I'm back from a small specialist maker that sells waste equipment through dealers to offices, canteens and stations. The complaint they keep hearing is that people put waste in the wrong stream. They want an indoor recycling bin that sorts for itself: you drop in one item, a camera and their own software name it, and the bin puts it into one of four containers. They expect 150 a year.

What it has to do:
- Take one item of up to 1.5 kg, a 1.5 litre bottle included, let go at the rim. Be ready again within 4 seconds of naming it.
- Hold 35 litres or more per stream, in bags, and report each fill level by Wi-Fi.
- Fit a floor area 700 mm square, back to a wall, with no corners for passers-by to catch on. Waste goes in no higher than 1,100 mm, and nothing stands above 1,500 mm. Two people place it, so 55 kg at most, empty.
- Be emptied from the front by one cleaner without tools. The sorting drive must be dead while it is open.
- Cope with hands. A moving outer edge may push with 30 N at most, and must bear a 150 N lean.
- Keep up to 2 litres of spilled drink off the floor, and be easy to wipe out.
- Let users watch their item being sorted.

Given parts: a 19 V, 150 W adapter with a 5.5 × 2.5 mm plug, which may lie beside the bin; a 100 × 79 mm computer board drawing 25 W; a 38 mm square camera board; and a 10.1 inch touch module, 235 × 143 × 5 mm. The finished screen unit must also fit a VESA 75 mount.

The dealers' fitters must be able to change a drive, the screen or the computer on site, with hand tools and no wire cut.

The maker is a sheet-metal shop that works in small lots. No piece may need a mould or press die of its own.

## Design

**1. What the loads come to**

The rated item weighs 15 N. A person's 150 N lean is ten times that, and I estimate 375 N as the item lands off-centre. These two size the structure; the item's weight sizes the drives. I allow 10 kg of waste per container, and 3 kg for the container itself.

**2. Move the item, not the containers**

- A carousel under a fixed chute would turn four full containers: 52 kg × (0.20 m)² = 2.1 kg m². A tray with its item is about 0.06 kg m².
- Two layers of flaps need a second drop. A 310 mm flap at 60 degrees takes 268 mm of height and leaves about 24 litres per stream.
- One tray that turns and tips needs two drives and one drop. Turned 45 degrees either way and tipped either way, it reaches all four containers.

I take the tray.

**3. Four quarters in a round body**

The body is 600 mm across. Each container is a quarter with a 284 mm outer radius, 658 mm high: 0.061 m² × 0.657 m = 40 litres. Three posts stand at the sides and rear, so the front is free for two doors. The rim lies at 974 mm. Above it an arch carries the screen, computer and camera, and leaves 230 mm for waste to pass under. A tinted polycarbonate window, 144 mm high, shows the tray.

**4. A trough that holds a bottle and lets it go**

A flat plate would let a bottle roll off sideways. The tray has a 32 mm flat keel and two wings rolled to 250 mm radius, open at both ends. It is 3 mm aluminium with a non-stick coat. At 60 degrees its lip stands 121 mm from the bin's axis, which leaves 163 mm to the middle ring's bore.

**5. Tilt: the servo turns the tray but doesn't carry it**

With the tray on the servo's shaft, a lean at the wing tip would bend that shaft with 150 N × 0.162 m = 24 N m. Instead, a 4 mm stainless yoke carries an aluminium cradle on two bearings 82 mm apart. The servo drives through a square that slides with 0.1 mm play.

- Needed: a bottle's middle at the lip is 182 mm from the axis, so 14.7 N × 0.182 m = 2.7 N m. The tray adds 0.2. The servo is rated at 3.3.
- Yoke: the lean puts 363 N on one bearing, 27.5 mm outside the spindle's neck. 363 × 27.5 / (56 × 4² / 6) = 67 MPa, and the landing item's 375 N brings 167, against a yield of 210.
- Hands: the current limit is 3.8 N m, which is 23 N at the lip. On the sinking side the item's weight adds up to 17 N, so while it lies there, the servo presses down with 1 N m at most. It keeps 3.8 for holding back and for lifting an item at the other lip, which takes 14.7 × 0.155 = 2.3.
- Drops: 1.5 kg falling 95 mm brings 1.4 J. An overload coupling is rigid to 4 N m, gives 30 degrees and slips at 6, so it takes about 5 N m × 0.52 rad = 2.6 J.

A rubber buffer in a slot of the cradle stops the tilt 4 degrees past its range.

**6. Pan: keep the middle free for a wire**

A servo under the spindle would block the tilt servo's lead. I set it beside the spindle, with equal gears of 28 teeth, module 1.5, at 42 mm centres. The lead climbs through a 12 mm bore and twists inside a fixed sleeve, so there is no slip ring.

Reaching 90 degrees a second in 0.15 s takes 0.06 × 1.57 / 0.15 = 0.6 N m. The servo gives 1.5 through the gears and is held to 1. Two 6004 bearings, 22 mm apart, take the lean's 24 N m as 1.1 kN each.

**7. Drink goes into bags, or stays in the pan**

The arms lie over the slots between containers. A rolled ridge 36 mm wide roofs each arm, so drips fall inside the bags. The base has an 11 mm kerb welded tight to it, and the foot nuts are closed at the top. The containers stand on 12 mm plastic runners that lift off for wiping. A hood covers the yoke and servo and sheds outside the collar of the pan drive's cover.

**8. Materials and processes for 150 a year**

- Frame, pan, container and wall bracket sheet is 304 stainless, mostly laser cut, then left flat, folded or rolled. The containers' flat walls are punched and beaded on a turret.
- Doors, shell and drum are 1 mm 430, brushed. It is magnetic, so the catches hold the doors without strike plates. Ribs and a 0.5 mm liner make each door a box.
- Posts, arms and arch are sawn tube, drilled where screws or leads pass.
- The pan housing is milled from one 6061 block, so that one set-up fixes bearing bore and servo shelf.
- The spindle is turned and hobbed, the stub turned and milled.
- The drives' covers, the hinge guards and the screen case are sintered nylon, which needs no mould. The screen case also lets Wi-Fi through.

**9. Power and leads**

With both servos stalled, the 19 V side draws 1.3 A (computer) + 2.8 A (tilt) + about 2.9 A (pan) + about 0.6 A (the rest) = 7.6 A, of the adapter's 7.9. Reed switches in the door catches lie in series with the motor relay's coil, so an open door cuts both servos and leaves the computer running. Leads to the head run up the side posts and inside the arch, and part at a plug under each arch foot. Four distance sensors under the side posts' caps look into the containers.

**10. Bought parts**

Two servos, overload coupling, bearings, hinges, catches, magnets, feet, fill sensors, light strip, antenna, trims, grommets, cable clips and sleeve, rubber buffer, spacers, plugs, sockets and fasteners, besides the customer's electronics.

**Making**

1. Weld base, posts, kerbs, arms, ring, ridges and guides in a jig, and test the pan with water.
2. Drill and tap post pads and caps on the welded frame.
3. Ream the yoke's two seats in line after folding, and the cradle's likewise.
4. Weld container floors and laps in unbroken seams, and test with water.
5. Weld door ribs to their hinge plates first, then bond them to the skin, so that no heat marks the grain.

**Assembly**

1. Fit feet, runners, catches, sensors and lead sleeve.
2. Build the pan drive on the bench and bolt it on the hub plate; add covers and yoke.
3. Slide in the tilt servo with its coupling; add hood, cradle, pin, stub, stop and tray.
4. Fit the controller box, rear shell, containers and doors, then tape on the hinge guards.
5. Lower the drum, then add rim, arch, wall bracket and head.

**Service**

The pan servo comes out to the rear after two cover screws and four of its own, reached from below. The tilt servo comes out once tray, cradle and hood are off. Screen and computer come off the head with screws and plugs. The rim's two rear screws free the bin from its wall bracket.

**Check against the brief**

- 1.5 kg item: torque met, 2.9 of 3.3 N m. Missed for a drop on a wing: I estimate 220 MPa in the cradle, against a yield of 193. The smaller tilt bearing then takes about 0.9 kN, more than the 0.7 or so that its size is rated for at rest, and each of the tray's two studs 1.7 kN. The cross beam, reckoned alone on free ends, would see 245 MPa against 210. So cradle, tilt bearing and beam must all be stronger. The cradle's thickness, a bearing that fits beside the stop's slot, the beam's section and the studs' hold in the 3 mm tray have yet to be worked out.
- Ready in 4 s: the four moves take 2.9 s, with 0.15 s added to each for speeding up and slowing down, which leaves 1.1 s for the item to slide off. How fast wet waste does so is to be tested.
- 35 litres: met, 40.
- Fill reports by Wi-Fi: provided, to be tested.
- 700 mm square: met with the doors shut, 626 × 627 over hinges and inlet box; fully open, they reach about 0.4 m past each side. Corners: met. The body is round, and the hinges, which stand 13 mm proud at the sides, sit in guards that slope from their ends to the skin over 26 mm.
- Fill height 1,100 mm: met, 974. Total 1,500 mm: met, 1,358.
- 55 kg: 42.5 estimated from sheet areas. A piece-by-piece tally could reach 49. To be weighed.
- Emptied from the front without tools: met, but a rear container comes out only after the one before it. A full one's thin floor may sag and rub on the sills: to be tested. If it drags, the floor needs thicker sheet.
- Drive dead when open: met. There is no brake, so the tray may then sag.
- 30 N at a moving edge: met with an empty tray, at 23 N while the current limit works; if that fails, the coupling slips at 37 N, which misses, so a second limit, independent of the first, must be added. Panning, 1 N m brings only 6 N. With the full item on the sinking lip, 3.8 N m would bring 23 + 17 = 40 N. The lower limit of 1 N m brings 24 (with the tray's own 0.2, 1.2 / 0.162 + 17 = 24 N), so this is met only while the camera tells on which side the item lies. Whether it does so surely, even while the item slides across the tipping tray, is to be tested. If not, the tray needs a load sensor of its own.
- 150 N lean: yoke met, at 67 of 210 MPa. Cradle and beam see 150 / 375 of the drop's stress, 88 of 193 and 98 of 210 MPa: met. On the tipped tray, the stop screw sees 8.6 N m and its clamp opens at about 10. On a wing, each of the tray's two thumb nuts takes about 700 N, and the tray may rock. To be tested; if it does, the cradle needs supports under the wings.
- 2 litres of spill: met for what lands inside the kerb, about 2.5 on a level floor. Splashes that run down the drum's wall may miss it, as shell and doors stand outside the kerb. A lip that leads them inward must be added, and is to be tested. Wiping: met.
- Watching the item: met, by window and open top.
- Adapter: plug met. Its current isn't shown, with only 0.3 A spare on two rough figures: the pan's converter and the small loads must be measured at full draw before release. Computer, camera and touch module: met for size. The hood's airflow for the computer's 25 W has yet to be worked out. VESA 75: met.
- Changes on site with no wire cut: met.
- No moulds or dies: met.

One weakness lies outside the targets. Free-standing and empty, the bin starts to tip at 412 N × 0.19 m / 1.358 m = 58 N, pushed diagonally at the top of the screen. So a 3 mm bracket under the rim's two rear screws ties it to the wall, against forward and sideways pushes. With the bin's own weight left out, a 150 N lean up there loads the bracket with 150 × 1.358 / 0.975 = 209 N. Sideways, this acts 0.324 m in front of the wall and pulls hardest on one wall screw, 0.18 m from the bracket's far end: 209 × 0.324 / 0.18 = 376 N. The fitter takes two 6 mm screws, with plugs that hold 0.4 kN each in the wall at hand, and packs the bracket out where a skirting board keeps the bin off. The bin goes into use only once it is screwed to the wall.

**Still able to bend under a bottle**

The model that follows doesn't yet have the stronger cradle, tilt bearing and cross beam, the drum's lip or the second current limit. All five hold up its release.

design.py (build123d, millimetres) builds the pieces and their assembly, and ends with product, the parts list, where each made piece names the folder of its shop programs. Part 1 of 4:

FILE: design.py
"""Four-stream waste bin: a camera names the item, and a pan-tilt tray tips it into one of four containers."""
import math

from build123d import *


# Stock
SKIN = 1  # drum, shell and doors
PLATE = 3  # frame plates
EDGE_BREAK = 0.3  # brushed onto the cut edges that a hand meets, where the piece is too large to tumble
CLEAR = {2: 2.4, 2.2: 2.5, 2.5: 2.9, 2.9: 3.2, 3: 3.4, 4: 4.5, 5: 5.5, 6: 6.6}  # clearance hole by screw
PITCH = {3: 0.5, 4: 0.7, 5: 0.8, 6: 1}  # ISO coarse threads
PILOT = {2.2: 1.7, 2.9: 2.3}  # pilot hole by tapping screw
DRILL_POINT, SUNK_HEAD = 118, 2.24  # degrees; an ISO 10642 head over its screw's size
WASHER_T, M6_WASHER_T = 0.8, 1.6  # ISO 7089 M4; ISO 7089 and ISO 7093 M6

# Body
BODY_R = 300
INNER_R = BODY_R - SKIN
FOOT_H = 5
BASE_TOP = FOOT_H + PLATE
DOOR_Z = (10, 698)
DRUM_Z = (700, 972)
WINDOW_Z, WINDOW_H, WINDOW_HALF = 832, 144, 65  # middle, height, half angle
PANE_T, PANE_LAP = 1.5, 12
RIM_R, RIM_BORE_R, RIM_T, RIM_BAND_H, RIM_BAND_T = 302.5, 268, 2, 9, 1.5
TOP_RING_R, TOP_RING_T = (272, BODY_R - SKIN / 2), 2  # it lies on the drum's edge

# Frame
FOOT_CIRCLE_R, FOOT_FLATS, FOOT_STUD = 268, 27, 10
WELD_NUT_PILOT, WELD_NUT_H, WELD_NUT_THREAD = 10.5, 11, 9.5
RIB_L, RIB_H, RIB_TAB, RIB_TAB_Y = 500, 30, 30, 150
POST_W, POST_D, POST_WALL, POST_CORNER = 30, 10, 2, 3
PAD, PAD_OUT = (20, 40, 2), 298.7  # pads carry shell and hinges, so that the posts stand 2 clear of the drum
POST_OUT = PAD_OUT - PAD[2]
POST_IN = POST_OUT - POST_D
POST_MID = POST_OUT - POST_D / 2
POST_ANGLES = (0, 180, 90)  # right, left, rear
POST_PLAY = 0.4  # in the slots of base and ring
CAP_T, CAP_IN, CAP_W = 6, 270, 70
POST_TOP = DRUM_Z[1] - TOP_RING_T - CAP_T
TOP_SCREW_HOLE = 8  # takes up 1 of weld shrinkage each way
RING_Z, RING_R = 699, (284, 298.2)  # its bore clears the containers' mouths
RING_TOP = RING_Z + PLATE
SIDE_LAND, REAR_LAND = (261, 66), (258, 132)  # inner edge and width, at the posts
FRONT_LAND_R, FRONT_LAND_HALF = 278, 19
RING_LEAD_HOLE, SIDE_LEAD_AT = 16, (275, 19)
DRUM_GUIDE, DRUM_GUIDE_TAPER, DRUM_GUIDE_TAB = (10, 22), (5, 16), 5  # width and height
DRUM_GUIDE_ANGLES = (70, 160, 250, 340)
TUB_GUIDE_Z, TUB_GUIDE_L, TUB_GUIDE_TIP = 40, 25, (294.6, 295.4)
ARM, ARM_WALL, ARM_CORNER = 15, 1.5, 2
ARM_Z = RING_Z - ARM / 2
FRONT_ARM_END, DRAIN_HOLE = 283, 5
RIDGE_R, RIDGE_T, RIDGE_HALF, RIDGE_GAP = 20, 0.8, 60, 0.5  # inside radius; half angle; off hub plate and land
PLUG_HOLE = 11  # passes a lead with its plug on
LEAD_HOLE, BEAM_HOLE_X = 9, 279
ARM_LANE_X, ARM_LANE_Z, ARM_LANE_BEND = 2.2, ARM_Z - 1.5, 9.3  # the servo leads lie side by side in the rear arm
LEAD_SLEEVE, LEAD_SLEEVE_TOP, LEAD_SLEEVE_END = (4, 5), 715, 255  # bore and outside; its ends in the spindle and in the rear arm
TOP_LEAD_X, TOP_LEAD_HOLE, FOOT_LEAD_X = 281, 12, 285
INLET_Z, INLET_HOLE, INLET_BOX, INLET_WALL = 75, 8.2, (56, 48, 24), 2
INLET_OUT, INLET_DEPTH, INLET_SCREW_ANGLE = 12.5, 18, 4.2  # the socket's axis off the shell; its length with the tags
INLET_LEAD_X, INLET_ENTRY_Z, INLET_EXIT_Z, INLET_LEAD_HOLE = -6, 85, 730, 12
WALL_Y = BODY_R + INLET_BOX[2]  # the inlet box touches the wall
WALL_BRACKET, WALL_SCREW = (275, 200, 45), (80, 20)  # front edge, width and height; the wall screws, off the middle and above the rim
BUSH_SQUEEZE = 0.4
CLIP_BORE, CLIP_WALL, CLIP_L = 9, 1, 12
CLIP_R, CLIP_ANGLES, CLIP_Z = 291, (66, 42, 16, -24, -52), (800, 905)
COUPLING_D, COUPLING_L, COUPLING_Z = 9, 26, 922  # M8 snap-in plug and socket at each arch foot

# Drip pan: the base plate and its kerb hold 2.5 litres
MAGNET_D, MAGNET_T, MAGNET_ANGLE, MAGNET_Z = 10, 4.5, 17, 6
KERB_R = math.sqrt(INNER_R ** 2 - (MAGNET_D / 2) ** 2) - MAGNET_T  # its outside carries the lower door magnets
KERB_T, KERB_H = 1.5, 11
KERB_END = math.degrees(math.asin(POST_W / 2 / (KERB_R - KERB_T)))  # where it meets a post
SILL_LEG, SILL_ANGLE = 9, 28  # black trims on the kerb, behind the doors' notches
RUNNER_W, RUNNER_T, RUNNER_R = 16, 12, 290
INNER_RUNNER_X, OUTER_RUNNER_X = 35, 200
RUNNER_PIN, RUNNER_PIN_Y, RUNNER_HOLE = (6, 8), 80, 8.5  # the holes let the plastic grow

# Doors; their angles count from the middle of the front
DOOR_GAP = 6
DOOR_ANGLES = (1.4, 87)  # the rolled part
DOOR_LAND = BODY_R * math.sin(math.radians(DOOR_ANGLES[0])) - DOOR_GAP / 2 - 2 * SKIN  # the flat between roll and fold
DOOR_RETURN, RETURN_RELIEF = 8, 3  # folded edge at the gap, cut back under the middle ring and over the sill
GRIP_Z, GRIP_H, GRIP_W, GRIP_CORNER = 462, 165, 32, 12
NOTCH_H, MIDDLE_NOTCH_W, SIDE_NOTCH_ANGLES = 11, 84, (31.5, 56)
DOOR_RIB_W, DOOR_RIB_ANGLES = 9, (3, 86.5)
LINER_R, LINER_T, LINER_HALF = INNER_R - DOOR_RIB_W, 0.5, 23  # it lies on the ribs' edges
LINER_FOOT, LINER_LEAN, LINER_GAP = 12, 1.5, 1  # its feet lie on the skin, and end short of the ribs
SHELL_HALF = 92.2  # the rear shell, to each side of the rear
HINGE_X, HINGE_Y, HINGE_Z = 308, -13, (145, 625)
HINGE_H, HINGE_LEAF, HINGE_T, KNUCKLE_R, HINGE_HOLES = 40, 22, 5, 5, 20
HINGE_SKEW = math.degrees(math.atan2(-HINGE_Y, HINGE_X))
HINGE_GUARD = (26, 12, 0.2)  # length of the slopes at a hinge's ends and at a leaf's edge; play
HINGE_PLATE = (16, 36, 4)
HINGE_PLATE_R = math.sqrt(INNER_R ** 2 - (HINGE_PLATE[0] / 2) ** 2) - HINGE_PLATE[2]
DOOR_OPEN = 120
CATCH_ANGLE, CATCH_R, CATCH_HOLES, CATCH_SETTING = 12, 288, 30, 4

# Containers
TUB_R, TUB_GAP, TUB_T, TUB_BEND = 284, 3.5, 0.5, 1  # outside of the rolled wall; flat walls off the bin's middle
TUB_Z, TUB_H = BASE_TOP + RUNNER_T, 658
TUB_FOOT = TUB_T  # the walls stand on the floor
TUB_LAP, TUB_LAP_LEAN, TUB_EDGE_ANGLE = 12, 2, 1.1  # seam-welded laps
TUB_CORNER_X = (TUB_R + TUB_T - TUB_GAP * math.sin(math.radians(TUB_LAP_LEAN))) / math.cos(math.radians(TUB_LAP_LEAN))
TUB_LAP_START = TUB_CORNER_X - (TUB_BEND + TUB_T) * math.tan(math.radians(45 + TUB_LAP_LEAN / 2))
TUB_WALL_TOP = TUB_H - 2 * TUB_T  # where the hem's bend starts
HEM, HEM_SPAN = 5, (14, 277)
BEAD, BEAD_H, BEAD_X, BEAD_Z = (220, 8), 2, 143, (100, 300, 400, 500)
HAND_HOLE = (100, 30)
CARRY_HOLE_AT, PULL_HOLE_AT = (170, 590), (125, 200)  # the low one draws a full container out without tipping it
HAND_HOLE_HALF = math.degrees((HAND_HOLE[0] - HAND_HOLE[1]) / 2 / TUB_R)
GRIP_LIP, GRIP_CORE, GRIP_OUT, GRIP_IN = 5, 2, 1.5, 7  # a grommet's lips, what lines the hole, and its faces off the wall
TRIM_WALL, TRIM_LEG, TRIM_ANGLES = 1, 4, (6, 84)
WIRE_D, WIRE_CORNER, WIRE_START = 4, 12, 25
WIRE_OFF = TUB_GAP + TUB_T + WIRE_D / 2
WIRE_R = TUB_R - TUB_T - WIRE_D / 2
WIRE_ANGLE = math.degrees(math.asin((WIRE_OFF + WIRE_CORNER) / (WIRE_R - WIRE_CORNER)))
WIRE_LEG = (WIRE_R - WIRE_CORNER) * math.cos(math.radians(WIRE_ANGLE)) - WIRE_START
WIRE_Z = TUB_WALL_TOP - HEM - WIRE_D / 2 - 0.2
REST_W, REST_T, REST_LEG, REST_X = 20, 1, 14, (55, 225)  # rests under the bag ring
REST_CURL_R, REST_CURL = 3, 270  # outside radius and angle
REST_Z = WIRE_Z - math.sqrt(2 * REST_CURL_R * WIRE_D)  # the curls' axis: the ring lies between curl and wall
FRONT_REST_R = math.sqrt((TUB_R - TUB_T) ** 2 - (REST_W / 2) ** 2)

# Fill sensors under the side posts' caps
SENSOR_AT, SENSOR_AIM, SENSOR_HOLES = (275, 47, -14), (120, 120), 26  # from the top of the post; the spot on the container's floor
BRACKET_X, BRACKET_W, BRACKET_T, BRACKET_SEAT = (268, 283.5), 68, 6, (14, 36)
BRACKET_HOLES = [(276, side * 16) for side in (-1, 1)]

# Arch
ARCH, ARCH_WALL, ARCH_CORNER = 20, 1.5, 2
ARCH_X, ARCH_TOP, ARCH_SLOPE, ARCH_RISE = 288, 1224, 45, 136  # middle of a leg; top face; the shoulders
ARCH_FOOT_Z = DRUM_Z[1] + RIM_T
ARCH_FOOT, ARCH_FOOT_T = (26, 68), 5
ARCH_SCREW_Y = 25
BAR_Z = ARCH_TOP - ARCH / 2
KNEE_Z = BAR_Z - ARCH_RISE
BAR_HALF = ARCH_X - ARCH_RISE / math.tan(math.radians(ARCH_SLOPE))
LEG_L = KNEE_Z - ARCH_FOOT_Z - ARCH_FOOT_T
SHOULDER_L = ARCH_RISE / math.sin(math.radians(ARCH_SLOPE))
HEAD_SCREW_X = 66
SLEEVE_D, SLEEVE_WALL, SLEEVE_HOLE, SLEEVE_L = 8, 1, 8.4, ARCH - ARCH_WALL
HEAD_LEADS = [(side * 45, 2.5) for side in (-1, 1)]

# Head
DISPLAY_W, DISPLAY_H, DISPLAY_T, DISPLAY_LEAN = 240, 148, 16, 30
DISPLAY_HEEL_Y, DISPLAY_MID = -20, 71  # where its back passes the level of the arch's top; its middle, up the slope
PANEL = (235, 143, 5)  # outline of a 10.1 inch 16:9 module; it lights 224 x 126
DISPLAY_WALL, ANTENNA, ANTENNA_X = 2, (9, 40, 0.4), 98
VESA = 75  # VESA MIS-D 75, four M4
PORT_WINDOW = (44, 22)
HEAD_T, HEAD_W, HEAD_REAR = 3, 152, 142
UPSTAND_W, UPSTAND_L = 100, 120
HEAD_BEND_Y = DISPLAY_HEEL_Y + 2 * HEAD_T * math.tan(math.radians(45 + DISPLAY_LEAN / 2))
AIR_SLOT, AIR_SLOT_Y = (22, 9), 48
CAMERA_Y, CAMERA_HOLES, CAMERA_SPACER, LENS_HOLE = 33, 34, 10, 16  # 38 mm board camera, M12 x 0.5 lens
COMPUTER_Y, COMPUTER_HOLES, COMPUTER_STANDOFF = 98, (86, 58), 18
LIGHT_Y = 92
STANDOFF_HOLE, CLINCH_M5_HOLE = 4.2, 6.4
COVER_T, COVER_SLOPE_L, COVER_FLANGE, COVER_FLANGE_Y = 1.5, 132, 14, 10
COVER_SCREWS = [(side * 65, y) for side in (-1, 1) for y in (30, 128)]
VENT, VENT_PITCH, VENT_Z = (30, 3), 7, 32

# Controller
BOX_T, BOX_W, BOX_Z, BOX_D, BOX_SEAM = 1.5, 138, (716, 882), 45.2, 0.2
BOX_SCREW_Z = (775, 845)
GROMMET_X, GROMMET_Y, GROMMET_HOLE = (-36, 0, 36), 271, 16
BOARD, BOARD_Z, BOARD_HOLES, BOARD_HOLE, BOARD_CORNER = (120, 110, 1.6), 817, (110, 100), 3.2, 3
BOARD_STANDOFF, LID_SPACER, PLUG_H, SIGNAL_PLUG_H = 10, 35, 17, 10  # a mated power plug leaves its lead 18 to turn in
BOARD_Y = POST_IN - BOARD_STANDOFF
LID_Y = BOARD_Y - BOARD[2] - LID_SPACER
LID_ROOF, LID_LAP, GASKET_T, GASKET_W = 47, 2, 2, 8
HEADERS = {"inlet": (-15, -47), "computer": (-40, -47), "head": (40, -47), "pan": (14, -47), "tilt": (0, -47),
           "left door": (-27, -47), "right door": (26, -47),
           "front left": (-47, -34), "rear left": (-31, -34), "rear right": (31, -34), "front right": (47, -34)}

# Pan servo
SERVO, SERVO_NOSE, SERVO_CORNER = (45, 25, 35), 10, 4.5
SERVO_HOLES = [(x, y) for x in (-4.5, 29.5) for y in (-8, 8)]
HORN_D, HORN_TOP, HORN_CIRCLE = 20, 4.5, 14
SERVO_SOCKET_Z = -10
SERVO_COUNTERBORE, SERVO_GRIP, SERVO_ACCESS = 6.2, 3, 8

# Tilt servo and its overload coupling
TILT_SERVO, TILT_SERVO_NOSE = (58, 34, 44), 14
TILT_SERVO_HOLES = [(x, y) for x in (-8, 36) for y in (-12, 12)]
TILT_HORN_D, TILT_HORN_TOP, TILT_HORN_CIRCLE, TILT_PLUG_H = 28, 3.5, 20, 7
SAVER_HUB, SAVER_D, SAVER_L, SAVER_BORE, SAVER_CIRCLE = (32, 4.5), 44, 15, 26.5, 36
DRIVE_PLATE_D, DRIVE_SQUARE, DRIVE_PLAY = 46, 10, 0.1

# Pan joint, heights from the top of the hub plate
MODULE, TEETH, GEAR_W, BACKLASH = 1.5, 28, 10, 0.08
GEAR_CENTRES = MODULE * TEETH
PAN_SERVO_SWING = math.degrees(math.asin((SERVO[0] / 2 - SERVO_NOSE) / GEAR_CENTRES))  # its screws straddle the rear arm, so it comes out alone
PAN_SERVO_X, PAN_SERVO_Y = SERVO_NOSE - SERVO[0] / 2, GEAR_CENTRES * math.cos(math.radians(PAN_SERVO_SWING))
PAN_SERVO_SCREWS = [(PAN_SERVO_X + x, PAN_SERVO_Y + y) for x, y in SERVO_HOLES]
PAN_RANGE, PAN_OVERRUN = 90, 5
PAN_BEARING = (20, 42, 12)  # 6004
HOUSING_W, HOUSING_Y, HOUSING_H, HOUSING_CORNER = 76, (-27, 55), 40, 10
HOUSING_SPIGOT, HOUSING_THROAT = (44, 2), 36
BEARING_Z, SPACER_L, SPACER_D = 5.8, 10, (37, 41.9)
UPPER_BEARING_Z = BEARING_Z + PAN_BEARING[2] + SPACER_L
SHELF_Y, SHELF_H = PAN_SERVO_Y - SERVO[1] / 2 - 0.1, 6.5
HOUSING_SCREWS, HOUSING_THREAD = (60, 34), (10, 13)  # thread and drill depth
RETAINER, RETAINER_T, RETAINER_SCREWS, RETAINER_THREAD = (70, 52), 2, (60, 28), (7, 9)  # the driver passes beside the spindle's gear
RETAINER_BORE_R, RETAINER_ARC_R = 14, 18
STOP_PIN_R, STOP_PIN_D, STOP_PIN_L, STOP_PIN_DEPTH, STOP_PIN_SEAT = 15, 4, 12, 9.5, 3.97
GEAR_Z, GEAR_RECESS, GEAR_BORE = 43, (20.1, 3), 6
SPINDLE_Z, SPINDLE_BORE, COLLAR_D, NECK_D = (2, 66), 12, 25, 36
SPINDLE_SPIGOT = (16, 7)  # it stands above the yoke's floor
CIRCLIP_GROOVE, CIRCLIP_T = (19, 1.3), 1.2  # DIN 471 for a 20 mm shaft
YOKE_CIRCLE, YOKE_THREAD = 27, (8, 10.5)
LEAD_IN = 0.5
PAN_COVER_R, PAN_COVER_REAR, PAN_COVER_CORNER, PAN_COVER_H, PRINT_WALL = 47, 69, 28, 58.5, 2.5
TURRET_R, TURRET_H, SCREW_BOSS = 22, 64.5, 11
PAN_COVER_SPLIT, PAN_COVER_LAP, PRINT_PLAY = 26, 5, 0.3
PAN_COVER_SCREWS = [(side * x, y) for side in (-1, 1) for x, y in ((16, -38), (20, 63))]
PAN_LEAD_Y, HUB_MARGIN = 60.7, 2  # the hub plate's margin round the cover
SKIRT_R, SKIRT_Z = 53, (-5.5, 0, 24)  # edge, foot and top of its shoulder, from the yoke's seat
SKIRT_WALL, SKIRT_PLAY, SKIRT_SIDE_PLAY = 2, 0.5, 1.5  # its sides pass the drive bearing's flange

# Tilt joint
TILT_Z, TILT_RANGE, TILT_OVERRUN = 829, 60, 4  # the range lets a 1.5 litre bottle and wet waste slide off
YOKE_Z = RING_TOP + SPINDLE_Z[1]
YOKE_GAP, YOKE_W, YOKE_AXIS = 68, 56, TILT_Z - YOKE_Z
YOKE_T, YOKE_BEND = 4, 9  # its plate, and the outside radius of its bends
YOKE_OUT = YOKE_GAP / 2 + YOKE_T
DRIVEN_CHEEK_TOP, SKIRT_SCREWS = 20, [(side * 21, -25) for side in (-1, 1)]  # from the tilt axis
TILT_BEARING, TILT_SEAT = (8, 16, 5), 15.99  # F688 and its N7 seat
DRIVE_BEARING, DRIVE_SEAT = (15, 24, 5), 23.98  # F6802 and its N7 seat
FLANGE_H, FLANGE_W, PIVOT_SPACER = 1, 1.1, (10, 5)  # both bearings' flanges; the spacer's diameter and length
BUFFER_R, BUFFER_D, BUFFER_L, BUFFER_PLAY = 21, 14, 6, 0.8
STOP_SLEEVE, STOP_NUT = (10, 10), (10, 5)  # spacer; DIN 928 M6
STOP_COVER_R, STOP_COVER_H, STOP_COVER_WALL, STOP_COVER_GRIP = 32, 9, 2, 5
STOP_COVER_SCREWS = [(side * 24, 10) for side in (-1, 1)]  # from the tilt axis, away from the tray
TILT_FACE_X = TILT_SERVO[2] - YOKE_GAP / 2
CRADLE_IN = YOKE_OUT + PIVOT_SPACER[1] + TILT_BEARING[2] - FLANGE_W - PLATE  # inside its cheeks
CRADLE_OUT = CRADLE_IN + PLATE
CRADLE_W, CRADLE_BEND, CHEEK_R, CHEEK_LAND = 80, 6, (33, 22), 8  # outside radius of its bends; idle and driven cheek
STUB_FLANGE, STUB_CIRCLE, STUB_NOSE = (38, 3), 28, (13, 6)  # the square is milled on the nose
STUB_D = DRIVE_BEARING[0] - 0.03  # f7: it slides in the drive bearing
STUB_L = CRADLE_OUT - TILT_FACE_X - TILT_HORN_TOP - SAVER_L + 1.5  # its nose stands through the drive plate
TRAY_UP = 47  # from the tilt axis to the tray
TRAY_LAND, TRAY_WING, TRAY_ROLL_R = 32, 155, 250
TRAY_T, TRAY_STUD_Y, WAVE_WASHER_T = 3, 31, 0.5
PIN_PILOT, PIN_HEAD, PIN_THREAD, PIN_RELIEF, PIN_SOCKET = YOKE_T - 0.5, (10, 5), 8, (3.8, 1.6), (4, 3)
PIN_SHANK = PIN_PILOT + PIVOT_SPACER[1] + TILT_BEARING[2]

# Power adapter on the floor
ADAPTER, ADAPTER_AT, ADAPTER_TURN = (120, 56, 32), (-520, 280, 0), -12

UP = (Align.CENTER, Align.CENTER, Align.MIN)
DOWN = (Align.CENTER, Align.CENTER, Align.MAX)


def polar(radius, angle):
    return radius * math.cos(math.radians(angle)), radius * math.sin(math.radians(angle))


def grid(width, height, x=0, y=0):
    """The four corners of a rectangle about (x, y)."""
    return [(x + i * width / 2, y + j * height / 2) for i in (-1, 1) for j in (-1, 1)]


def bolt_circle(diameter):
    return [polar(diameter / 2, 45 + 90 * k) for k in range(4)]


def facing(at, way):
    """A place whose z axis points that way."""
    return Plane(origin=at, z_dir=way).location


def outward(radius, angle, z):
    """A place on the body's wall: z points outward and y up."""
    return Rot(0, 0, angle) * Plane.YZ.offset(radius).location * Pos(0, z)


def drill(places, diameter, depth, point=False):
    """A hole down from each place, with the drill's point if it is blind."""
    with Locations(*places):
        Cylinder(diameter / 2, depth, align=DOWN, mode=Mode.SUBTRACT)
        if point:
            with Locations((0, 0, -depth)):
                Cone(0, diameter / 2, diameter / 2 / math.tan(math.radians(DRILL_POINT / 2)), align=DOWN, mode=Mode.SUBTRACT)


def countersink(places, size, depth):
    """A clearance hole for an ISO 10642 screw."""
    drill(places, CLEAR[size], depth)
    with Locations(*places):
        Cone(CLEAR[size] / 2, SUNK_HEAD * size / 2, (SUNK_HEAD * size - CLEAR[size]) / 2, align=DOWN, mode=Mode.SUBTRACT)


def tap_blind(places, size, depths):
    drill(places, size, depths[0])
    drill(places, size - PITCH[size], depths[1], point=True)


def cut_edges(part, thickness):
    """The edges where a sheet's broad faces meet its cut ones."""
    cut = part.faces().filter_by(lambda face: face.area < thickness * sum(edge.length for edge in face.edges()))
    rims = cut.edges() & (part.faces() - cut).edges()
    return part.edges().filter_by(lambda edge: edge in rims)


def sector(inner, outer, start, end):
    """A part of a ring between two angles."""
    with BuildSketch() as sketch:
        with BuildLine():
            CenterArc((0, 0), outer, start, end - start)
            CenterArc((0, 0), inner, start, end - start)
            for angle in (start, end):
                Line(polar(inner, angle), polar(outer, angle))
        make_face()
    return sketch.sketch


def tube_section(width, depth, wall, corner):
    with BuildSketch() as sketch:
        RectangleRounded(width, depth, corner)
        RectangleRounded(width - 2 * wall, depth - 2 * wall, corner - wall, mode=Mode.SUBTRACT)
    return sketch.sketch


def wrapped_slot(radius, middle, half, z, height):
    """The core of a round-ended slot in a rolled wall; half is the angle from its middle to the centre of an end."""
    with BuildPart() as core:
        extrude(Pos(0, 0, z) * sector(radius - 10, radius + 5, middle - half, middle + half), height / 2, both=True)
        with Locations(*[outward(radius + 5, middle + side * half, z) for side in (-1, 1)]):
            Cylinder(height / 2, 20, align=DOWN)
    return core.part


def gear_outline():
    """Involute teeth of 20 degrees, one of them on +x."""
    pitch_r, pressure = MODULE * TEETH / 2, math.radians(20)
    base_r, tip_r, root_r = pitch_r * math.cos(pressure), pitch_r + MODULE, pitch_r - 1.25 * MODULE

    def half_tooth(radius):
        roll = math.acos(min(base_r / radius, 1))
        return math.degrees((math.pi * MODULE / 2 - BACKLASH) / (2 * pitch_r) + math.tan(pressure) - pressure - math.tan(roll) + roll)

    with BuildLine() as tooth:
        for side in (-1, 1):
            Line(*[polar(r, side * half_tooth(r)) for r in (root_r, base_r)])
            ThreePointArc(*[polar(r, side * half_tooth(r)) for r in (base_r, pitch_r, tip_r)])
        CenterArc((0, 0), tip_r, -half_tooth(tip_r), 2 * half_tooth(tip_r))
        CenterArc((0, 0), root_r, half_tooth(root_r), 360 / TEETH - 2 * half_tooth(root_r))
    with BuildSketch() as sketch:
        make_face([edge.rotate(Axis.Z, 360 * k / TEETH) for k in range(TEETH) for edge in tooth.edges()])
    return sketch.sketch


# ---------------------------------------------------------------- Frame

FEET = [polar(FOOT_CIRCLE_R, 90 * k) for k in range(4)]
RUNNER_PINS = [(side * x, end * RUNNER_PIN_Y) for x in (INNER_RUNNER_X, OUTER_RUNNER_X) for side in (1, -1) for end in (-1, 1)]
DIAGONALS = (45, 135, 225, 315)
CATCH_PLACES = [Rot(0, 0, -90 + side * CATCH_ANGLE) * Pos(CATCH_R, 0) for side in (1, -1)]
CATCH_SCREWS = [(0, side * CATCH_HOLES / 2) for side in (-1, 1)]
TOP_SCREWS = [Rot(0, 0, angle) * Pos(ARCH_X, side * ARCH_SCREW_Y) for angle in POST_ANGLES for side in (-1, 1)]
TOP_LEADS = [(side * TOP_LEAD_X, 0) for side in (-1, 1)]
HINGE_SCREW_Z = [z + side * HINGE_HOLES / 2 for z in HINGE_Z for side in (-1, 1)]


def base_outline():
    with BuildSketch() as sketch:
        Circle(BODY_R)
        with Locations(*FEET):
            Circle(WELD_NUT_PILOT / 2, mode=Mode.SUBTRACT)
        with Locations((0, -RIB_TAB_Y), (0, RIB_TAB_Y)):
            Rectangle(PLATE + 0.2, RIB_TAB + 0.2, mode=Mode.SUBTRACT)
        with Locations(*[Rot(0, 0, angle) * Pos(POST_MID, 0) for angle in POST_ANGLES]):  # the posts stand in these, and vent through them
            RectangleRounded(POST_D + POST_PLAY, POST_W + POST_PLAY, POST_CORNER, mode=Mode.SUBTRACT)
    return sketch.sketch


def make_base_plate():
    """The floor of the drip pan: nuts, posts and the rib's tabs are welded tight in its holes."""
    with BuildPart() as part:
        extrude(base_outline(), PLATE)
        chamfer(part.edges().group_by(SortBy.LENGTH)[-1], EDGE_BREAK)
    return part.part


def kerb(start, end):
    """The drip pan's wall from post to post, just lower than the runners."""
    with BuildPart() as part:
        extrude(sector(KERB_R - KERB_T, KERB_R, start + KERB_END, end - KERB_END), KERB_H, dir=(0, 0, 1))
    return part.part


def make_front_kerb():
    return kerb(-180, 0)


def make_rear_kerb():
    return kerb(0, 90)


def make_guide_rib():
    """Stiffens the base and parts the left containers from the right ones."""
    with BuildPart() as part:
        with BuildSketch() as outline:
            Trapezoid(RIB_L, RIB_H, 45, align=(Align.CENTER, Align.MIN))
            fillet(outline.vertices().group_by(Axis.Y)[-1], 10)
            with Locations((-RIB_TAB_Y, 0), (RIB_TAB_Y, 0)):
                Rectangle(RIB_TAB, PLATE - 0.5, align=(Align.CENTER, Align.MAX))
        extrude(amount=PLATE)
    return part.part


def post_face(x, z, across=0):
    """A place on a post's outer (x > 0) or inner face, at a height above the floor."""
    return facing((x * POST_D / 2, across, z - FOOT_H), (x, 0, 0))


def make_side_post():
    """The hinge screws' threads run through pad and outer wall."""
    with BuildPart() as part:
        extrude(tube_section(POST_D, POST_W, POST_WALL, POST_CORNER), POST_TOP - FOOT_H)
        drill([post_face(1, z) for z in HINGE_SCREW_Z], 4, POST_WALL)
    return part.part


def make_rear_post():
    """The inlet lead rises inside, beside the screws."""
    with BuildPart() as part:
        add(make_side_post())
        drill([post_face(-1, z) for z in BOX_SCREW_Z], 4, POST_D)
        drill([post_face(1, INLET_ENTRY_Z), post_face(-1, INLET_EXIT_Z, -INLET_LEAD_X)], INLET_LEAD_HOLE, POST_WALL + 1)
    return part.part


def make_post_pad():
    with BuildPart() as part:
        Box(*PAD, align=UP)
        drill([(0, side * HINGE_HOLES / 2, PAD[2]) for side in (-1, 1)], 4, PAD[2])
    return part.part


def make_container_guide():
    """A wedge in front of a side post: it takes in a container that comes 10 too far out."""
    root, tip = -POST_W / 2, -POST_W / 2 - TUB_GUIDE_L
    with BuildPart() as part:
        with BuildSketch():
            Polygon((POST_IN, root), (TUB_GUIDE_TIP[0], tip), (TUB_GUIDE_TIP[1], tip), (POST_OUT, root), align=None)
        extrude(amount=PLATE / 2, both=True)
    return part.part


def make_drum_guide():
    """Stands in a notch of the middle ring, leads the drum over it, and backs the drum's lower edge. Its x points outward."""
    (width, height), (taper, taper_h) = DRUM_GUIDE, DRUM_GUIDE_TAPER
    with BuildPart() as part:
        with BuildSketch():
            Polygon((-width, 0), (0, 0), (0, height - taper_h), (-taper, height), (-width, height), align=None)
            Rectangle(DRUM_GUIDE_TAB, PLATE - 0.5, align=Align.MAX)
        extrude(amount=PLATE)
    return part.part


def make_post_cap():
    with BuildPart() as part:
        with BuildSketch() as outline:
            with Locations((CAP_IN, 0)):
                Rectangle(BODY_R, CAP_W, align=(Align.MIN, Align.CENTER))
            Circle(POST_OUT, mode=Mode.INTERSECT)
            fillet(outline.vertices(), 3)
            with Locations((TOP_LEAD_X, 0)):
                Circle(PLUG_HOLE / 2, mode=Mode.SUBTRACT)
        extrude(amount=CAP_T)
        drill([(ARCH_X, side * ARCH_SCREW_Y, CAP_T) for side in (-1, 1)], 6, CAP_T)
        drill([(*at, CAP_T) for at in BRACKET_HOLES], 4, CAP_T)
    return part.part


def make_middle_ring():
    """Nothing stands inside its bore on the diagonals, where the tray tips; its lands lie at the ends of the arms."""
    inside = (Align.MIN, Align.CENTER)
    with BuildPart() as part:
        with BuildSketch():
            Circle(RING_R[1])
            Circle(RING_R[0], mode=Mode.SUBTRACT)
            for angle, (edge, width) in zip(POST_ANGLES, (SIDE_LAND, SIDE_LAND, REAR_LAND)):
                with Locations(Rot(0, 0, angle) * Pos(edge, 0)):
                    RectangleRounded(BODY_R - edge, width, 6, align=inside)
            add(sector(FRONT_LAND_R, CLIP_R, -90 - FRONT_LAND_HALF, -90 + FRONT_LAND_HALF))
            Circle(RING_R[1], mode=Mode.INTERSECT)
            with Locations(*[Rot(0, 0, angle) * Pos(POST_IN - POST_PLAY / 2, 0) for angle in POST_ANGLES]):
                Rectangle(2 * POST_D, POST_W + POST_PLAY, align=inside, mode=Mode.SUBTRACT)
            with Locations(*[Rot(0, 0, angle) * Pos(RING_R[1] - DRUM_GUIDE_TAB, 0) for angle in DRUM_GUIDE_ANGLES]):
                Rectangle(2 * DRUM_GUIDE_TAB, PLATE + 0.2, align=inside, mode=Mode.SUBTRACT)
            with Locations(*[(x, GROMMET_Y) for x in GROMMET_X], *[(side * SIDE_LEAD_AT[0], SIDE_LEAD_AT[1]) for side in (-1, 1)]):
                Circle(RING_LEAD_HOLE / 2, mode=Mode.SUBTRACT)
            with Locations(*[place * Pos(*at) for place in CATCH_PLACES for at in CATCH_SCREWS]):  # the catches are set to the doors
                SlotOverall(CLEAR[3] + CATCH_SETTING, CLEAR[3], mode=Mode.SUBTRACT)
        extrude(amount=PLATE)
    return part.part


def make_cross_beam():
    """Runs from side post to side post, along its z; its y is up and its x points to the rear."""
    with BuildPart() as part:
        extrude(tube_section(ARM, ARM, ARM_WALL, ARM_CORNER), POST_IN, both=True)
        drill([facing((0, ARM / 2, 0), (0, 1, 0)), facing((ARM / 2, 0, 0), (1, 0, 0))], PLUG_HOLE, ARM / 3)  # from the spindle into the rear arm
        drill([facing((0, -ARM / 2, 0), (0, -1, 0))], DRAIN_HOLE, ARM / 3)
        drill([facing((ARM / 2, 0, side * BEAM_HOLE_X), (1, 0, 0)) for side in (-1, 1)], LEAD_HOLE, ARM)
    return part.part


def make_front_arm():
    with BuildPart() as part:
        extrude(tube_section(ARM, ARM, ARM_WALL, ARM_CORNER), FRONT_ARM_END - ARM / 2)
    return part.part


def make_rear_arm():
    """Carries both servo leads."""
    with BuildPart() as part:
        extrude(tube_section(ARM, ARM, ARM_WALL, ARM_CORNER), POST_IN - ARM / 2)
        drill([facing((0, ARM / 2, y - ARM / 2), (0, 1, 0)) for y in (PAN_LEAD_Y, GROMMET_Y)], PLUG_HOLE, ARM / 3)
        drill([facing((0, -ARM / 2, y - ARM / 2), (0, -1, 0)) for y in (PAN_LEAD_Y, GROMMET_Y)], DRAIN_HOLE, ARM / 3)
    return part.part


RIDGE_AXIS_Z = RING_Z - ARM_CORNER - math.sqrt((RIDGE_R - ARM_CORNER) ** 2 - (ARM / 2 - ARM_CORNER) ** 2)  # it lies on an arm's corners
RIDGE_SPANS = {name: (start + HUB_MARGIN + RIDGE_GAP, end - RIDGE_GAP) for name, start, end in (
    ("front", PAN_COVER_R, FRONT_LAND_R), ("side", PAN_COVER_R, SIDE_LAND[0]), ("rear", PAN_COVER_REAR, REAR_LAND[0]))}


def ridge(name):
    """A round roof over an arm, along z with y up. What runs off the tray drips from its eaves inside the bags, and not between the containers."""
    start, end = RIDGE_SPANS[name]
    with BuildPart() as part:
        extrude(sector(RIDGE_R, RIDGE_R + RIDGE_T, 90 - RIDGE_HALF, 90 + RIDGE_HALF), end - start, dir=(0, 0, 1))
    return part.part


def make_front_ridge():
    return ridge("front")


def make_side_ridge():
    return ridge("side")


def make_rear_ridge():
    return ridge("rear")


def pan_outline(inset):
    """The plan of the pan cover, round in front and reaching back over the servo."""
    with BuildSketch() as sketch:
        Rectangle(2 * (PAN_COVER_R - inset), PAN_COVER_REAR - inset, align=(Align.CENTER, Align.MIN))
        fillet(sketch.vertices().group_by(Axis.Y)[-1], PAN_COVER_CORNER - inset)
        Circle(PAN_COVER_R - inset)
    return sketch.sketch


def make_hub_plate():
    with BuildPart() as part:
        extrude(pan_outline(-HUB_MARGIN), PLATE)
        drill([(0, 0, PLATE)], HOUSING_SPIGOT[0] + 0.3, PLATE)
        drill([(0, PAN_LEAD_Y, PLATE)], PLUG_HOLE + 2.5, PLATE)
        drill([(*at, PLATE) for at in grid(*HOUSING_SCREWS)], CLEAR[5], PLATE)
        drill([(*at, PLATE) for at in PAN_COVER_SCREWS], CLEAR[2.9], PLATE)
        drill([(*at, PLATE) for at in PAN_SERVO_SCREWS], SERVO_ACCESS, PLATE)
    return part.part


def runner(x):
    """Keeps the containers out of the wet. It lies on two pins, and lifts out when the pan is wiped."""
    with BuildPart() as part:
        with BuildSketch() as outline:
            with Locations((x, 0)):
                Rectangle(RUNNER_W, 2 * BODY_R)
            Circle(RUNNER_R, mode=Mode.INTERSECT)
            fillet(outline.vertices(), 2)
            with Locations((x, -RUNNER_PIN_Y), (x, RUNNER_PIN_Y)):
                Circle(RUNNER_HOLE / 2, mode=Mode.SUBTRACT)
        extrude(amount=RUNNER_T)
    return part.part


def make_inner_runner():
    return runner(INNER_RUNNER_X)


def make_outer_runner():
    return runner(OUTER_RUNNER_X)


# ---------------------------------------------------------------- Skin

DOOR_H = DOOR_Z[1] - DOOR_Z[0]
DRUM_H = DRUM_Z[1] - TOP_RING_T - DRUM_Z[0]
HINGE_HOLE_Z = [z - DOOR_Z[0] for z in HINGE_SCREW_Z]
INLET_SCREWS = [outward(INNER_R, 90 + side * INLET_SCREW_ANGLE, INLET_Z) * Rot(180, 0, 0) for side in (-1, 1)]
WINDOW_END = math.degrees(math.asin(WINDOW_H / 2 / BODY_R))
PANE_HALF = WINDOW_HALF + math.degrees(PANE_LAP / BODY_R)


def make_rear_shell():
    with BuildPart() as part:
        extrude(sector(INNER_R, BODY_R, 90 - SHELL_HALF, 90 + SHELL_HALF), DOOR_H, dir=(0, 0, 1))
        chamfer(cut_edges(part, SKIN), EDGE_BREAK)
        drill([outward(BODY_R, angle, z) for angle in POST_ANGLES for z in HINGE_HOLE_Z], CLEAR[4], 2 * SKIN)
        drill([outward(BODY_R, 90, INLET_ENTRY_Z - DOOR_Z[0])], INLET_LEAD_HOLE + 1, 2 * SKIN)
        drill([Pos(0, 0, -DOOR_Z[0]) * place * Pos(0, 0, SKIN) for place in INLET_SCREWS], CLEAR[2.9], 3 * SKIN)
    return part.part


def door_openings():
    """The core of the grip and of the notches at a door's foot."""
    with BuildPart() as core:
        with BuildSketch(Plane.XZ.offset(BODY_R)):
            with Locations((0, GRIP_Z - DOOR_Z[0])):
                RectangleRounded(GRIP_W, GRIP_H, GRIP_CORNER)
            Rectangle(MIDDLE_NOTCH_W, 2 * NOTCH_H)
        extrude(amount=-20)
        extrude(sector(INNER_R - 1, BODY_R + 1, *[angle - 90 for angle in SIDE_NOTCH_ANGLES]), NOTCH_H, both=True)
    return core.part


def door_fold():
    """The land and the folded edge at the gap between the doors."""
    with BuildPart() as part:
        with BuildSketch():
            with BuildLine():
                land = PolarLine(polar(BODY_R, DOOR_ANGLES[0] - 90), DOOR_LAND, DOOR_ANGLES[0] + 180)
                fold = JernArc(land @ 1, land % 1, 2 * SKIN, -90)
                PolarLine(fold @ 1, DOOR_RETURN, direction=fold % 1)
                offset(amount=SKIN, side=Side.RIGHT)
            make_face()
        extrude(amount=DOOR_H, dir=(0, 0, 1))
        chamfer(part.faces().sort_by(Axis.Y)[-1].edges().filter_by(Axis.Z), EDGE_BREAK)
        with Locations(*[Plane(origin=land @ 1 + Vector(0, 0, z), x_dir=land % 1, z_dir=(0, 0, 1)) for z in (NOTCH_H, DOOR_H)]):
            Box(DOOR_GAP, 4 * DOOR_RETURN, 2 * RETURN_RELIEF, align=(Align.MIN, Align.CENTER, Align.CENTER), mode=Mode.SUBTRACT)
        add(door_openings(), mode=Mode.SUBTRACT)
    return part.part


def make_right_door():
    with BuildPart() as part:
        extrude(sector(INNER_R, BODY_R, *[angle - 90 for angle in DOOR_ANGLES]), DOOR_H, dir=(0, 0, 1))
        add(door_openings(), mode=Mode.SUBTRACT)
        chamfer(cut_edges(part, SKIN).filter_by_position(Axis.X, GRIP_W / 4, BODY_R), EDGE_BREAK)  # all but the root of the fold
        add(door_fold())
        drill([outward(BODY_R, -2 * HINGE_SKEW, z) for z in HINGE_HOLE_Z], CLEAR[4], 2 * SKIN)
    return part.part


def make_left_door():
    with BuildPart() as part:
        add(mirror(make_right_door(), about=Plane.YZ, mode=Mode.PRIVATE))
    return part.part


def make_hinge_plate():
    """Welded to a rib before that goes on the door; it takes a hinge's screws."""
    with BuildPart() as part:
        Box(*HINGE_PLATE, align=UP)
        drill([(0, side * HINGE_HOLES / 2, HINGE_PLATE[2]) for side in (-1, 1)], 4, HINGE_PLATE[2])
    return part.part


def make_door_rib():
    """Laps over a hinge plate, and carries the hinge's moment round the door. It is bonded to the skin, so no heat marks the grain."""
    with BuildPart() as part:
        extrude(sector(INNER_R - DOOR_RIB_W, INNER_R, *[angle - 90 for angle in DOOR_RIB_ANGLES]), PLATE, dir=(0, 0, 1))
        with Locations(outward(HINGE_PLATE_R, -2 * HINGE_SKEW, 0)):
            Box(HINGE_PLATE[0] + 0.4, HINGE_PLATE[1], DOOR_RIB_W, align=UP, mode=Mode.SUBTRACT)
    return part.part


LINER_H = HINGE_Z[1] - HINGE_Z[0] + PLATE
LINER_FOOT_H = LINER_H - 2 * (PLATE + LINER_GAP)
LINER_WEB = ((math.sqrt(INNER_R ** 2 - (LINER_FOOT / 2) ** 2) - 2 * LINER_T - 3 * LINER_T * math.sin(math.radians(LINER_LEAN)))
             / math.cos(math.radians(LINER_LEAN)) - LINER_R - LINER_T)  # the flat between its bends


def make_door_liner():
    """Closes skin and ribs into a box that doesn't twist. Its middle is on +x, half way between the ribs."""
    with BuildPart() as part:
        with BuildSketch():
            with BuildLine():
                fold = JernArc(polar(LINER_R, LINER_HALF), polar(1, LINER_HALF + 90), LINER_T, -90)
                web = PolarLine(fold @ 1, LINER_WEB, direction=fold % 1)
                heel = JernArc(web @ 1, web % 1, 2 * LINER_T, 90 + LINER_LEAN)
                PolarLine(heel @ 1, LINER_FOOT, direction=heel % 1)
                offset(amount=LINER_T, side=Side.LEFT)
            make_face()
        extrude(amount=LINER_FOOT_H / 2, both=True)
        mirror(about=Plane.XZ)
        extrude(sector(LINER_R - LINER_T, LINER_R, -LINER_HALF, LINER_HALF), LINER_H / 2, both=True)
    return part.part


def make_hinge_guard(side):
    """Frames the fixed (1) or the door leaf (-1) of a hinge, and slopes from its ends and edge down to the skin. The fixed one also covers the knuckles' ends."""
    end_slope, edge_slope, play = HINGE_GUARD
    back, edge, end = BODY_R - HINGE_X, HINGE_LEAF + edge_slope, HINGE_H / 2 + end_slope
    outline = [(back + HINGE_T, 8), (back + HINGE_T, HINGE_LEAF), (back + 0.2, edge), (2 * back, edge)]
    outline += [(2 * back, 1), (0, 1), (0, 6)] if side > 0 else [(2 * back, 8)]
    with BuildPart() as part:
        with BuildSketch():
            Polygon(*[(x, side * y) for x, y in outline[::side]], align=None, rotation=side * HINGE_SKEW)
            if side > 0:
                Circle(KNUCKLE_R + 2)
        extrude(amount=2 * end, both=True)
        with BuildSketch(Plane.XZ.offset(-2 * edge)):
            Polygon((3 * back, -end), (back + 0.5, -end), (KNUCKLE_R, -HINGE_H / 2), (KNUCKLE_R, HINGE_H / 2), (back + 0.5, end), (3 * back, end), align=None)
        extrude(amount=4 * edge, dir=(0, -1, 0), mode=Mode.INTERSECT)
        Box(8 * KNUCKLE_R, 2 * (HINGE_LEAF + 2 * play), HINGE_H + 2 * play, mode=Mode.SUBTRACT)
        with Locations((-math.hypot(HINGE_X, HINGE_Y), 0)):
            Cylinder(BODY_R, 4 * end, mode=Mode.SUBTRACT)
    return part.part


def make_drum():
    """Its seam is welded and ground at the rear"""
    with BuildPart() as part:
        with BuildSketch():
            Circle(BODY_R)
            Circle(INNER_R, mode=Mode.SUBTRACT)
        extrude(amount=DRUM_H)
        add(wrapped_slot(BODY_R, -90, WINDOW_HALF - WINDOW_END, WINDOW_Z - DRUM_Z[0], WINDOW_H), mode=Mode.SUBTRACT)
        chamfer(cut_edges(part, SKIN).filter_by(lambda edge: edge.center().Z < DRUM_H - SKIN), EDGE_BREAK)  # the top edge is welded
    return part.part


def make_window():
    with BuildPart() as part:
        extrude(sector(INNER_R - PANE_T, INNER_R, -90 - PANE_HALF, -90 + PANE_HALF), WINDOW_H / 2 + PANE_LAP, both=True)
    return part.part


def top_ring_outline(inner, outer):
    with BuildSketch() as sketch:
        Circle(outer)
        Circle(inner, mode=Mode.SUBTRACT)
        with Locations(*TOP_SCREWS):
            Circle(TOP_SCREW_HOLE / 2, mode=Mode.SUBTRACT)
        with Locations(*TOP_LEADS):
            Circle(TOP_LEAD_HOLE / 2, mode=Mode.SUBTRACT)
    return sketch.sketch


def make_top_ring():
    with BuildPart() as part:
        extrude(top_ring_outline(*TOP_RING_R), TOP_RING_T)
    return part.part


def make_rim_ring():
    with BuildPart() as part:
        extrude(top_ring_outline(RIM_BORE_R, RIM_R), RIM_T)
        bore, outside = part.edges().group_by(SortBy.LENGTH)[-2:]
        chamfer([*bore, outside.sort_by(Axis.Z)[-1]], EDGE_BREAK)  # the band is welded to the lower outside edge
    return part.part


def make_rim_band():
    with BuildPart() as part:
        with BuildSketch():
            Circle(RIM_R)
            Circle(RIM_R - RIM_BAND_T, mode=Mode.SUBTRACT)
        extrude(amount=RIM_BAND_H)
        chamfer(part.edges().group_by(Axis.Z)[0], EDGE_BREAK)
    return part.part


def make_wall_bracket():
    """Ties the bin to the wall. It lies on the rim at z = 0, under the two rear screws; the wall's own screws are left out"""
    edge, width, height = WALL_BRACKET
    with BuildPart() as part:
        with BuildSketch(Plane.YZ.offset(-width / 2)):
            with BuildLine():
                FilletPolyline((edge, 0), (WALL_Y, 0), (WALL_Y, height), radius=2 * PLATE)
                offset(amount=PLATE, side=Side.LEFT)
            make_face()
        extrude(amount=width, dir=(1, 0, 0))
        fillet(part.edges().filter_by(Axis.Z).group_by(Axis.Y)[0] + part.edges().filter_by(Axis.Y).group_by(Axis.Z)[-1], 10)
        drill([(side * ARCH_SCREW_Y, ARCH_X, PLATE) for side in (-1, 1)], CLEAR[6], PLATE)
        drill([facing((side * WALL_SCREW[0], WALL_Y - PLATE, WALL_SCREW[1]), (0, -1, 0)) for side in (-1, 1)], CLEAR[6], PLATE)
    return part.part


# ---------------------------------------------------------------- Arch and head

def mitred_tube(length, start, end):
    """Arch tube along z; a mitre shortens the side toward -x, the inside of the arch."""
    with BuildPart() as part:
        extrude(Pos(0, 0, -ARCH) * tube_section(ARCH, ARCH, ARCH_WALL, ARCH_CORNER), length + 2 * ARCH)
        split(bisect_by=Plane(Rot(0, start, 0)), keep=Keep.TOP)
        split(bisect_by=Plane(Pos(0, 0, length) * Rot(0, -end, 0)), keep=Keep.BOTTOM)
    return part.part


def make_arch_leg():
    return mitred_tube(LEG_L, 0, ARCH_SLOPE / 2)


def make_arch_shoulder():
    return mitred_tube(SHOULDER_L, ARCH_SLOPE / 2, ARCH_SLOPE / 2)


def bar_face(up, x, y=0):
    """A place on the top (1) or the underside (-1) of the arch bar, from its place on the bin."""
    return facing((up * ARCH / 2, y, BAR_HALF - x), (up, 0, 0))


def make_arch_bar():
    with BuildPart() as part:
        add(mitred_tube(2 * BAR_HALF, ARCH_SLOPE / 2, ARCH_SLOPE / 2))
        drill([bar_face(1, side * HEAD_SCREW_X) for side in (-1, 1)], SLEEVE_HOLE, ARCH / 2)
        drill([bar_face(-1, side * HEAD_SCREW_X) for side in (-1, 1)], CLEAR[5], ARCH / 2)
        drill([bar_face(1, *at) for at in HEAD_LEADS], PLUG_HOLE, ARCH / 2)
    return part.part


def make_arch_sleeve():
    """Keeps a head screw from crushing the bar. It drops in once the lead's plug has passed."""
    with BuildPart() as part:
        Cylinder(SLEEVE_D / 2, SLEEVE_L, align=UP)
        Hole(SLEEVE_D / 2 - SLEEVE_WALL)
    return part.part


def make_arch_foot():
    with BuildPart() as part:
        with BuildSketch():
            RectangleRounded(*ARCH_FOOT, 8)
            with Locations((0, -ARCH_SCREW_Y), (0, ARCH_SCREW_Y)):
                Circle(TOP_SCREW_HOLE / 2, mode=Mode.SUBTRACT)
            with Locations((FOOT_LEAD_X - ARCH_X, 0)):
                Circle(PLUG_HOLE / 2, mode=Mode.SUBTRACT)
        extrude(amount=ARCH_FOOT_T)
    return part.part


DISPLAY_BACK = Pos(0, DISPLAY_HEEL_Y, 0) * Rot(90 - DISPLAY_LEAN, 0, 0) * Pos(0, DISPLAY_MID, 0)  # from the top of the arch
COMPUTER_POSTS = grid(*COMPUTER_HOLES, y=COMPUTER_Y)
CAMERA_POSTS = grid(CAMERA_HOLES, CAMERA_HOLES, y=CAMERA_Y)

def head_floor():
    """The head bracket's floor, as far as the start of its bend."""
    with BuildSketch() as sketch:
        with Locations((0, HEAD_BEND_Y)):
            RectangleRounded(HEAD_W, HEAD_REAR - HEAD_BEND_Y, 3, align=(Align.CENTER, Align.MIN))
        for places, diameter in (([(side * HEAD_SCREW_X, 0) for side in (-1, 1)], CLINCH_M5_HOLE),
                                 (HEAD_LEADS, PLUG_HOLE), ([(0, CAMERA_Y)], LENS_HOLE), (CAMERA_POSTS, CLEAR[2]),
                                 (COMPUTER_POSTS, STANDOFF_HOLE), (COVER_SCREWS, CLEAR[3])):
            with Locations(*places):
                Circle(diameter / 2, mode=Mode.SUBTRACT)
        with Locations((-VESA / 2, AIR_SLOT_Y), (VESA / 2, AIR_SLOT_Y)):  # air inlets, and the driver's way to the lower display screws
            SlotOverall(*AIR_SLOT, rotation=90, mode=Mode.SUBTRACT)
    return sketch.sketch


def upstand_holes():
    with BuildSketch() as sketch:
        with Locations(*grid(VESA, VESA)):
            Circle(CLEAR[4] / 2)
        RectangleRounded(*PORT_WINDOW, 4)
    return sketch.sketch


def make_head_bracket():
    with BuildPart() as part:
        extrude(head_floor(), HEAD_T)
        with BuildSketch(Plane.YZ):
            with BuildLine():
                fold = JernArc((HEAD_BEND_Y, 0), (-1, 0), 2 * HEAD_T, -90 - DISPLAY_LEAN)
                PolarLine(fold @ 1, UPSTAND_L - (HEAD_BEND_Y - DISPLAY_HEEL_Y), direction=fold % 1)
                offset(amount=HEAD_T, side=Side.RIGHT)
            make_face()
        extrude(amount=UPSTAND_W / 2, both=True)
        extrude(DISPLAY_BACK * upstand_holes(), HEAD_T + 1, both=True, mode=Mode.SUBTRACT)
    return part.part


def make_display_case():
    ledge, boss = 4, 8
    with BuildPart() as part:
        with BuildSketch():
            RectangleRounded(DISPLAY_W, DISPLAY_H, 3)
        extrude(amount=DISPLAY_T)
        chamfer(part.edges().group_by(Axis.Z)[0], 1)
        with BuildSketch(Plane.XY.offset(DISPLAY_T)):
            RectangleRounded(PANEL[0] + 1, PANEL[1] + 1, 1)
        extrude(amount=-PANEL[2], mode=Mode.SUBTRACT)
        with BuildSketch(Plane.XY.offset(DISPLAY_WALL)):
            Rectangle(PANEL[0] - 2 * ledge, PANEL[1] - 2 * ledge)
        extrude(amount=DISPLAY_T, mode=Mode.SUBTRACT)
        with Locations(*grid(VESA, VESA)):
            Cylinder(5.5, boss, align=UP)
        drill([(*at, boss) for at in grid(VESA, VESA)], 5, boss)  # heat-set inserts M4
        with BuildSketch():
            RectangleRounded(*PORT_WINDOW, 4)
        extrude(amount=DISPLAY_WALL, mode=Mode.SUBTRACT)
    return part.part


COVER_BEND = 2 * COVER_T
COVER_HEEL_Y = DISPLAY_HEEL_Y + HEAD_T * math.tan(math.radians(DISPLAY_LEAN)) + 0.4
COVER_ROOF = Pos(0, COVER_HEEL_Y, 0) * Rot(-DISPLAY_LEAN, 0, 0) * Pos(0, 0, COVER_SLOPE_L)  # its front edge; y runs down the roof
COVER_ROOF_L = (HEAD_REAR - COVER_BEND - (COVER_ROOF * Pos(0, 0, -COVER_BEND)).position.Y) / math.cos(math.radians(DISPLAY_LEAN))


def cover_side():
    """A side wall between its bends, in y and z."""
    front, rear = (tuple((COVER_ROOF * Pos(0, y, -COVER_BEND)).position)[1:] for y in (0, COVER_ROOF_L))
    with BuildSketch() as sketch:
        Polygon((COVER_HEEL_Y + COVER_BEND * math.tan(math.radians(DISPLAY_LEAN)), COVER_BEND), (rear[0], COVER_BEND), rear, front, align=None)
        with Locations((COMPUTER_Y, VENT_Z)):
            with GridLocations(0, VENT_PITCH, 1, 5):
                SlotOverall(*VENT, mode=Mode.SUBTRACT)
    return sketch.sketch


def rear_vents():
    with BuildSketch() as sketch:
        with GridLocations(VENT[0] + 6, VENT_PITCH, 3, 5):
            SlotOverall(*VENT)
    return sketch.sketch


def make_computer_cover():
    """A folded hood: it stands on the head bracket and closes against the display's back."""
    half = HEAD_W / 2 - COVER_BEND
    with BuildPart() as part:
        with BuildSketch(Plane.YZ):
            with BuildLine():
                roof = PolarLine(tuple(COVER_ROOF.position)[1:], COVER_ROOF_L, -DISPLAY_LEAN)
                fold = JernArc(roof @ 1, roof % 1, COVER_BEND, DISPLAY_LEAN - 90)
                Line(fold @ 1, (HEAD_REAR, 0.5))
                offset(amount=COVER_T, side=Side.RIGHT)
            make_face()
        extrude(amount=half, dir=(1, 0, 0))
        extrude(COVER_ROOF * Pos(half, 0, -COVER_BEND) * Plane.XZ.location * sector(COVER_T, COVER_BEND, 0, 90), COVER_ROOF_L, dir=COVER_ROOF.y_axis.direction)
        extrude(Plane.YZ.offset(HEAD_W / 2) * cover_side(), COVER_T, dir=(-1, 0, 0))
        with BuildSketch(Plane.XZ.offset(-COVER_FLANGE_Y)):
            add(Pos(half, COVER_BEND) * sector(COVER_T, COVER_BEND, -90, 0))
            with Locations((half, 0)):
                Rectangle(COVER_FLANGE, COVER_T, align=(Align.MAX, Align.MIN))
        extrude(amount=HEAD_REAR - COVER_BEND - COVER_FLANGE_Y, dir=(0, 1, 0))
        mirror(about=Plane.YZ)
        extrude(Plane.XZ.offset(-HEAD_REAR) * Pos(0, VENT_Z) * rear_vents(), COVER_T, dir=(0, -1, 0), mode=Mode.SUBTRACT)
        drill([(*at, COVER_T) for at in COVER_SCREWS], STANDOFF_HOLE, COVER_T)
    return part.part


# ---------------------------------------------------------------- Containers

DIAGONAL_PLANE = Plane(origin=(0, 0, 0), z_dir=(1, -1, 0))
TUB_WALL = Plane(origin=(0, TUB_GAP + TUB_T, 0), x_dir=(-1, 0, 0), z_dir=(0, 1, 0))  # inside a flat wall; its x points to the bin's axis


def make_bead():
    """The outside of an embossed rib."""
    with BuildPart() as part:
        for z, grow in ((0, BEAD_H), (BEAD_H, 0)):
            with BuildSketch(Plane.XY.offset(z)):
                RectangleRounded(BEAD[0] + 2 * grow, BEAD[1] + 2 * grow, 2 + grow)
        loft()
    return part.part
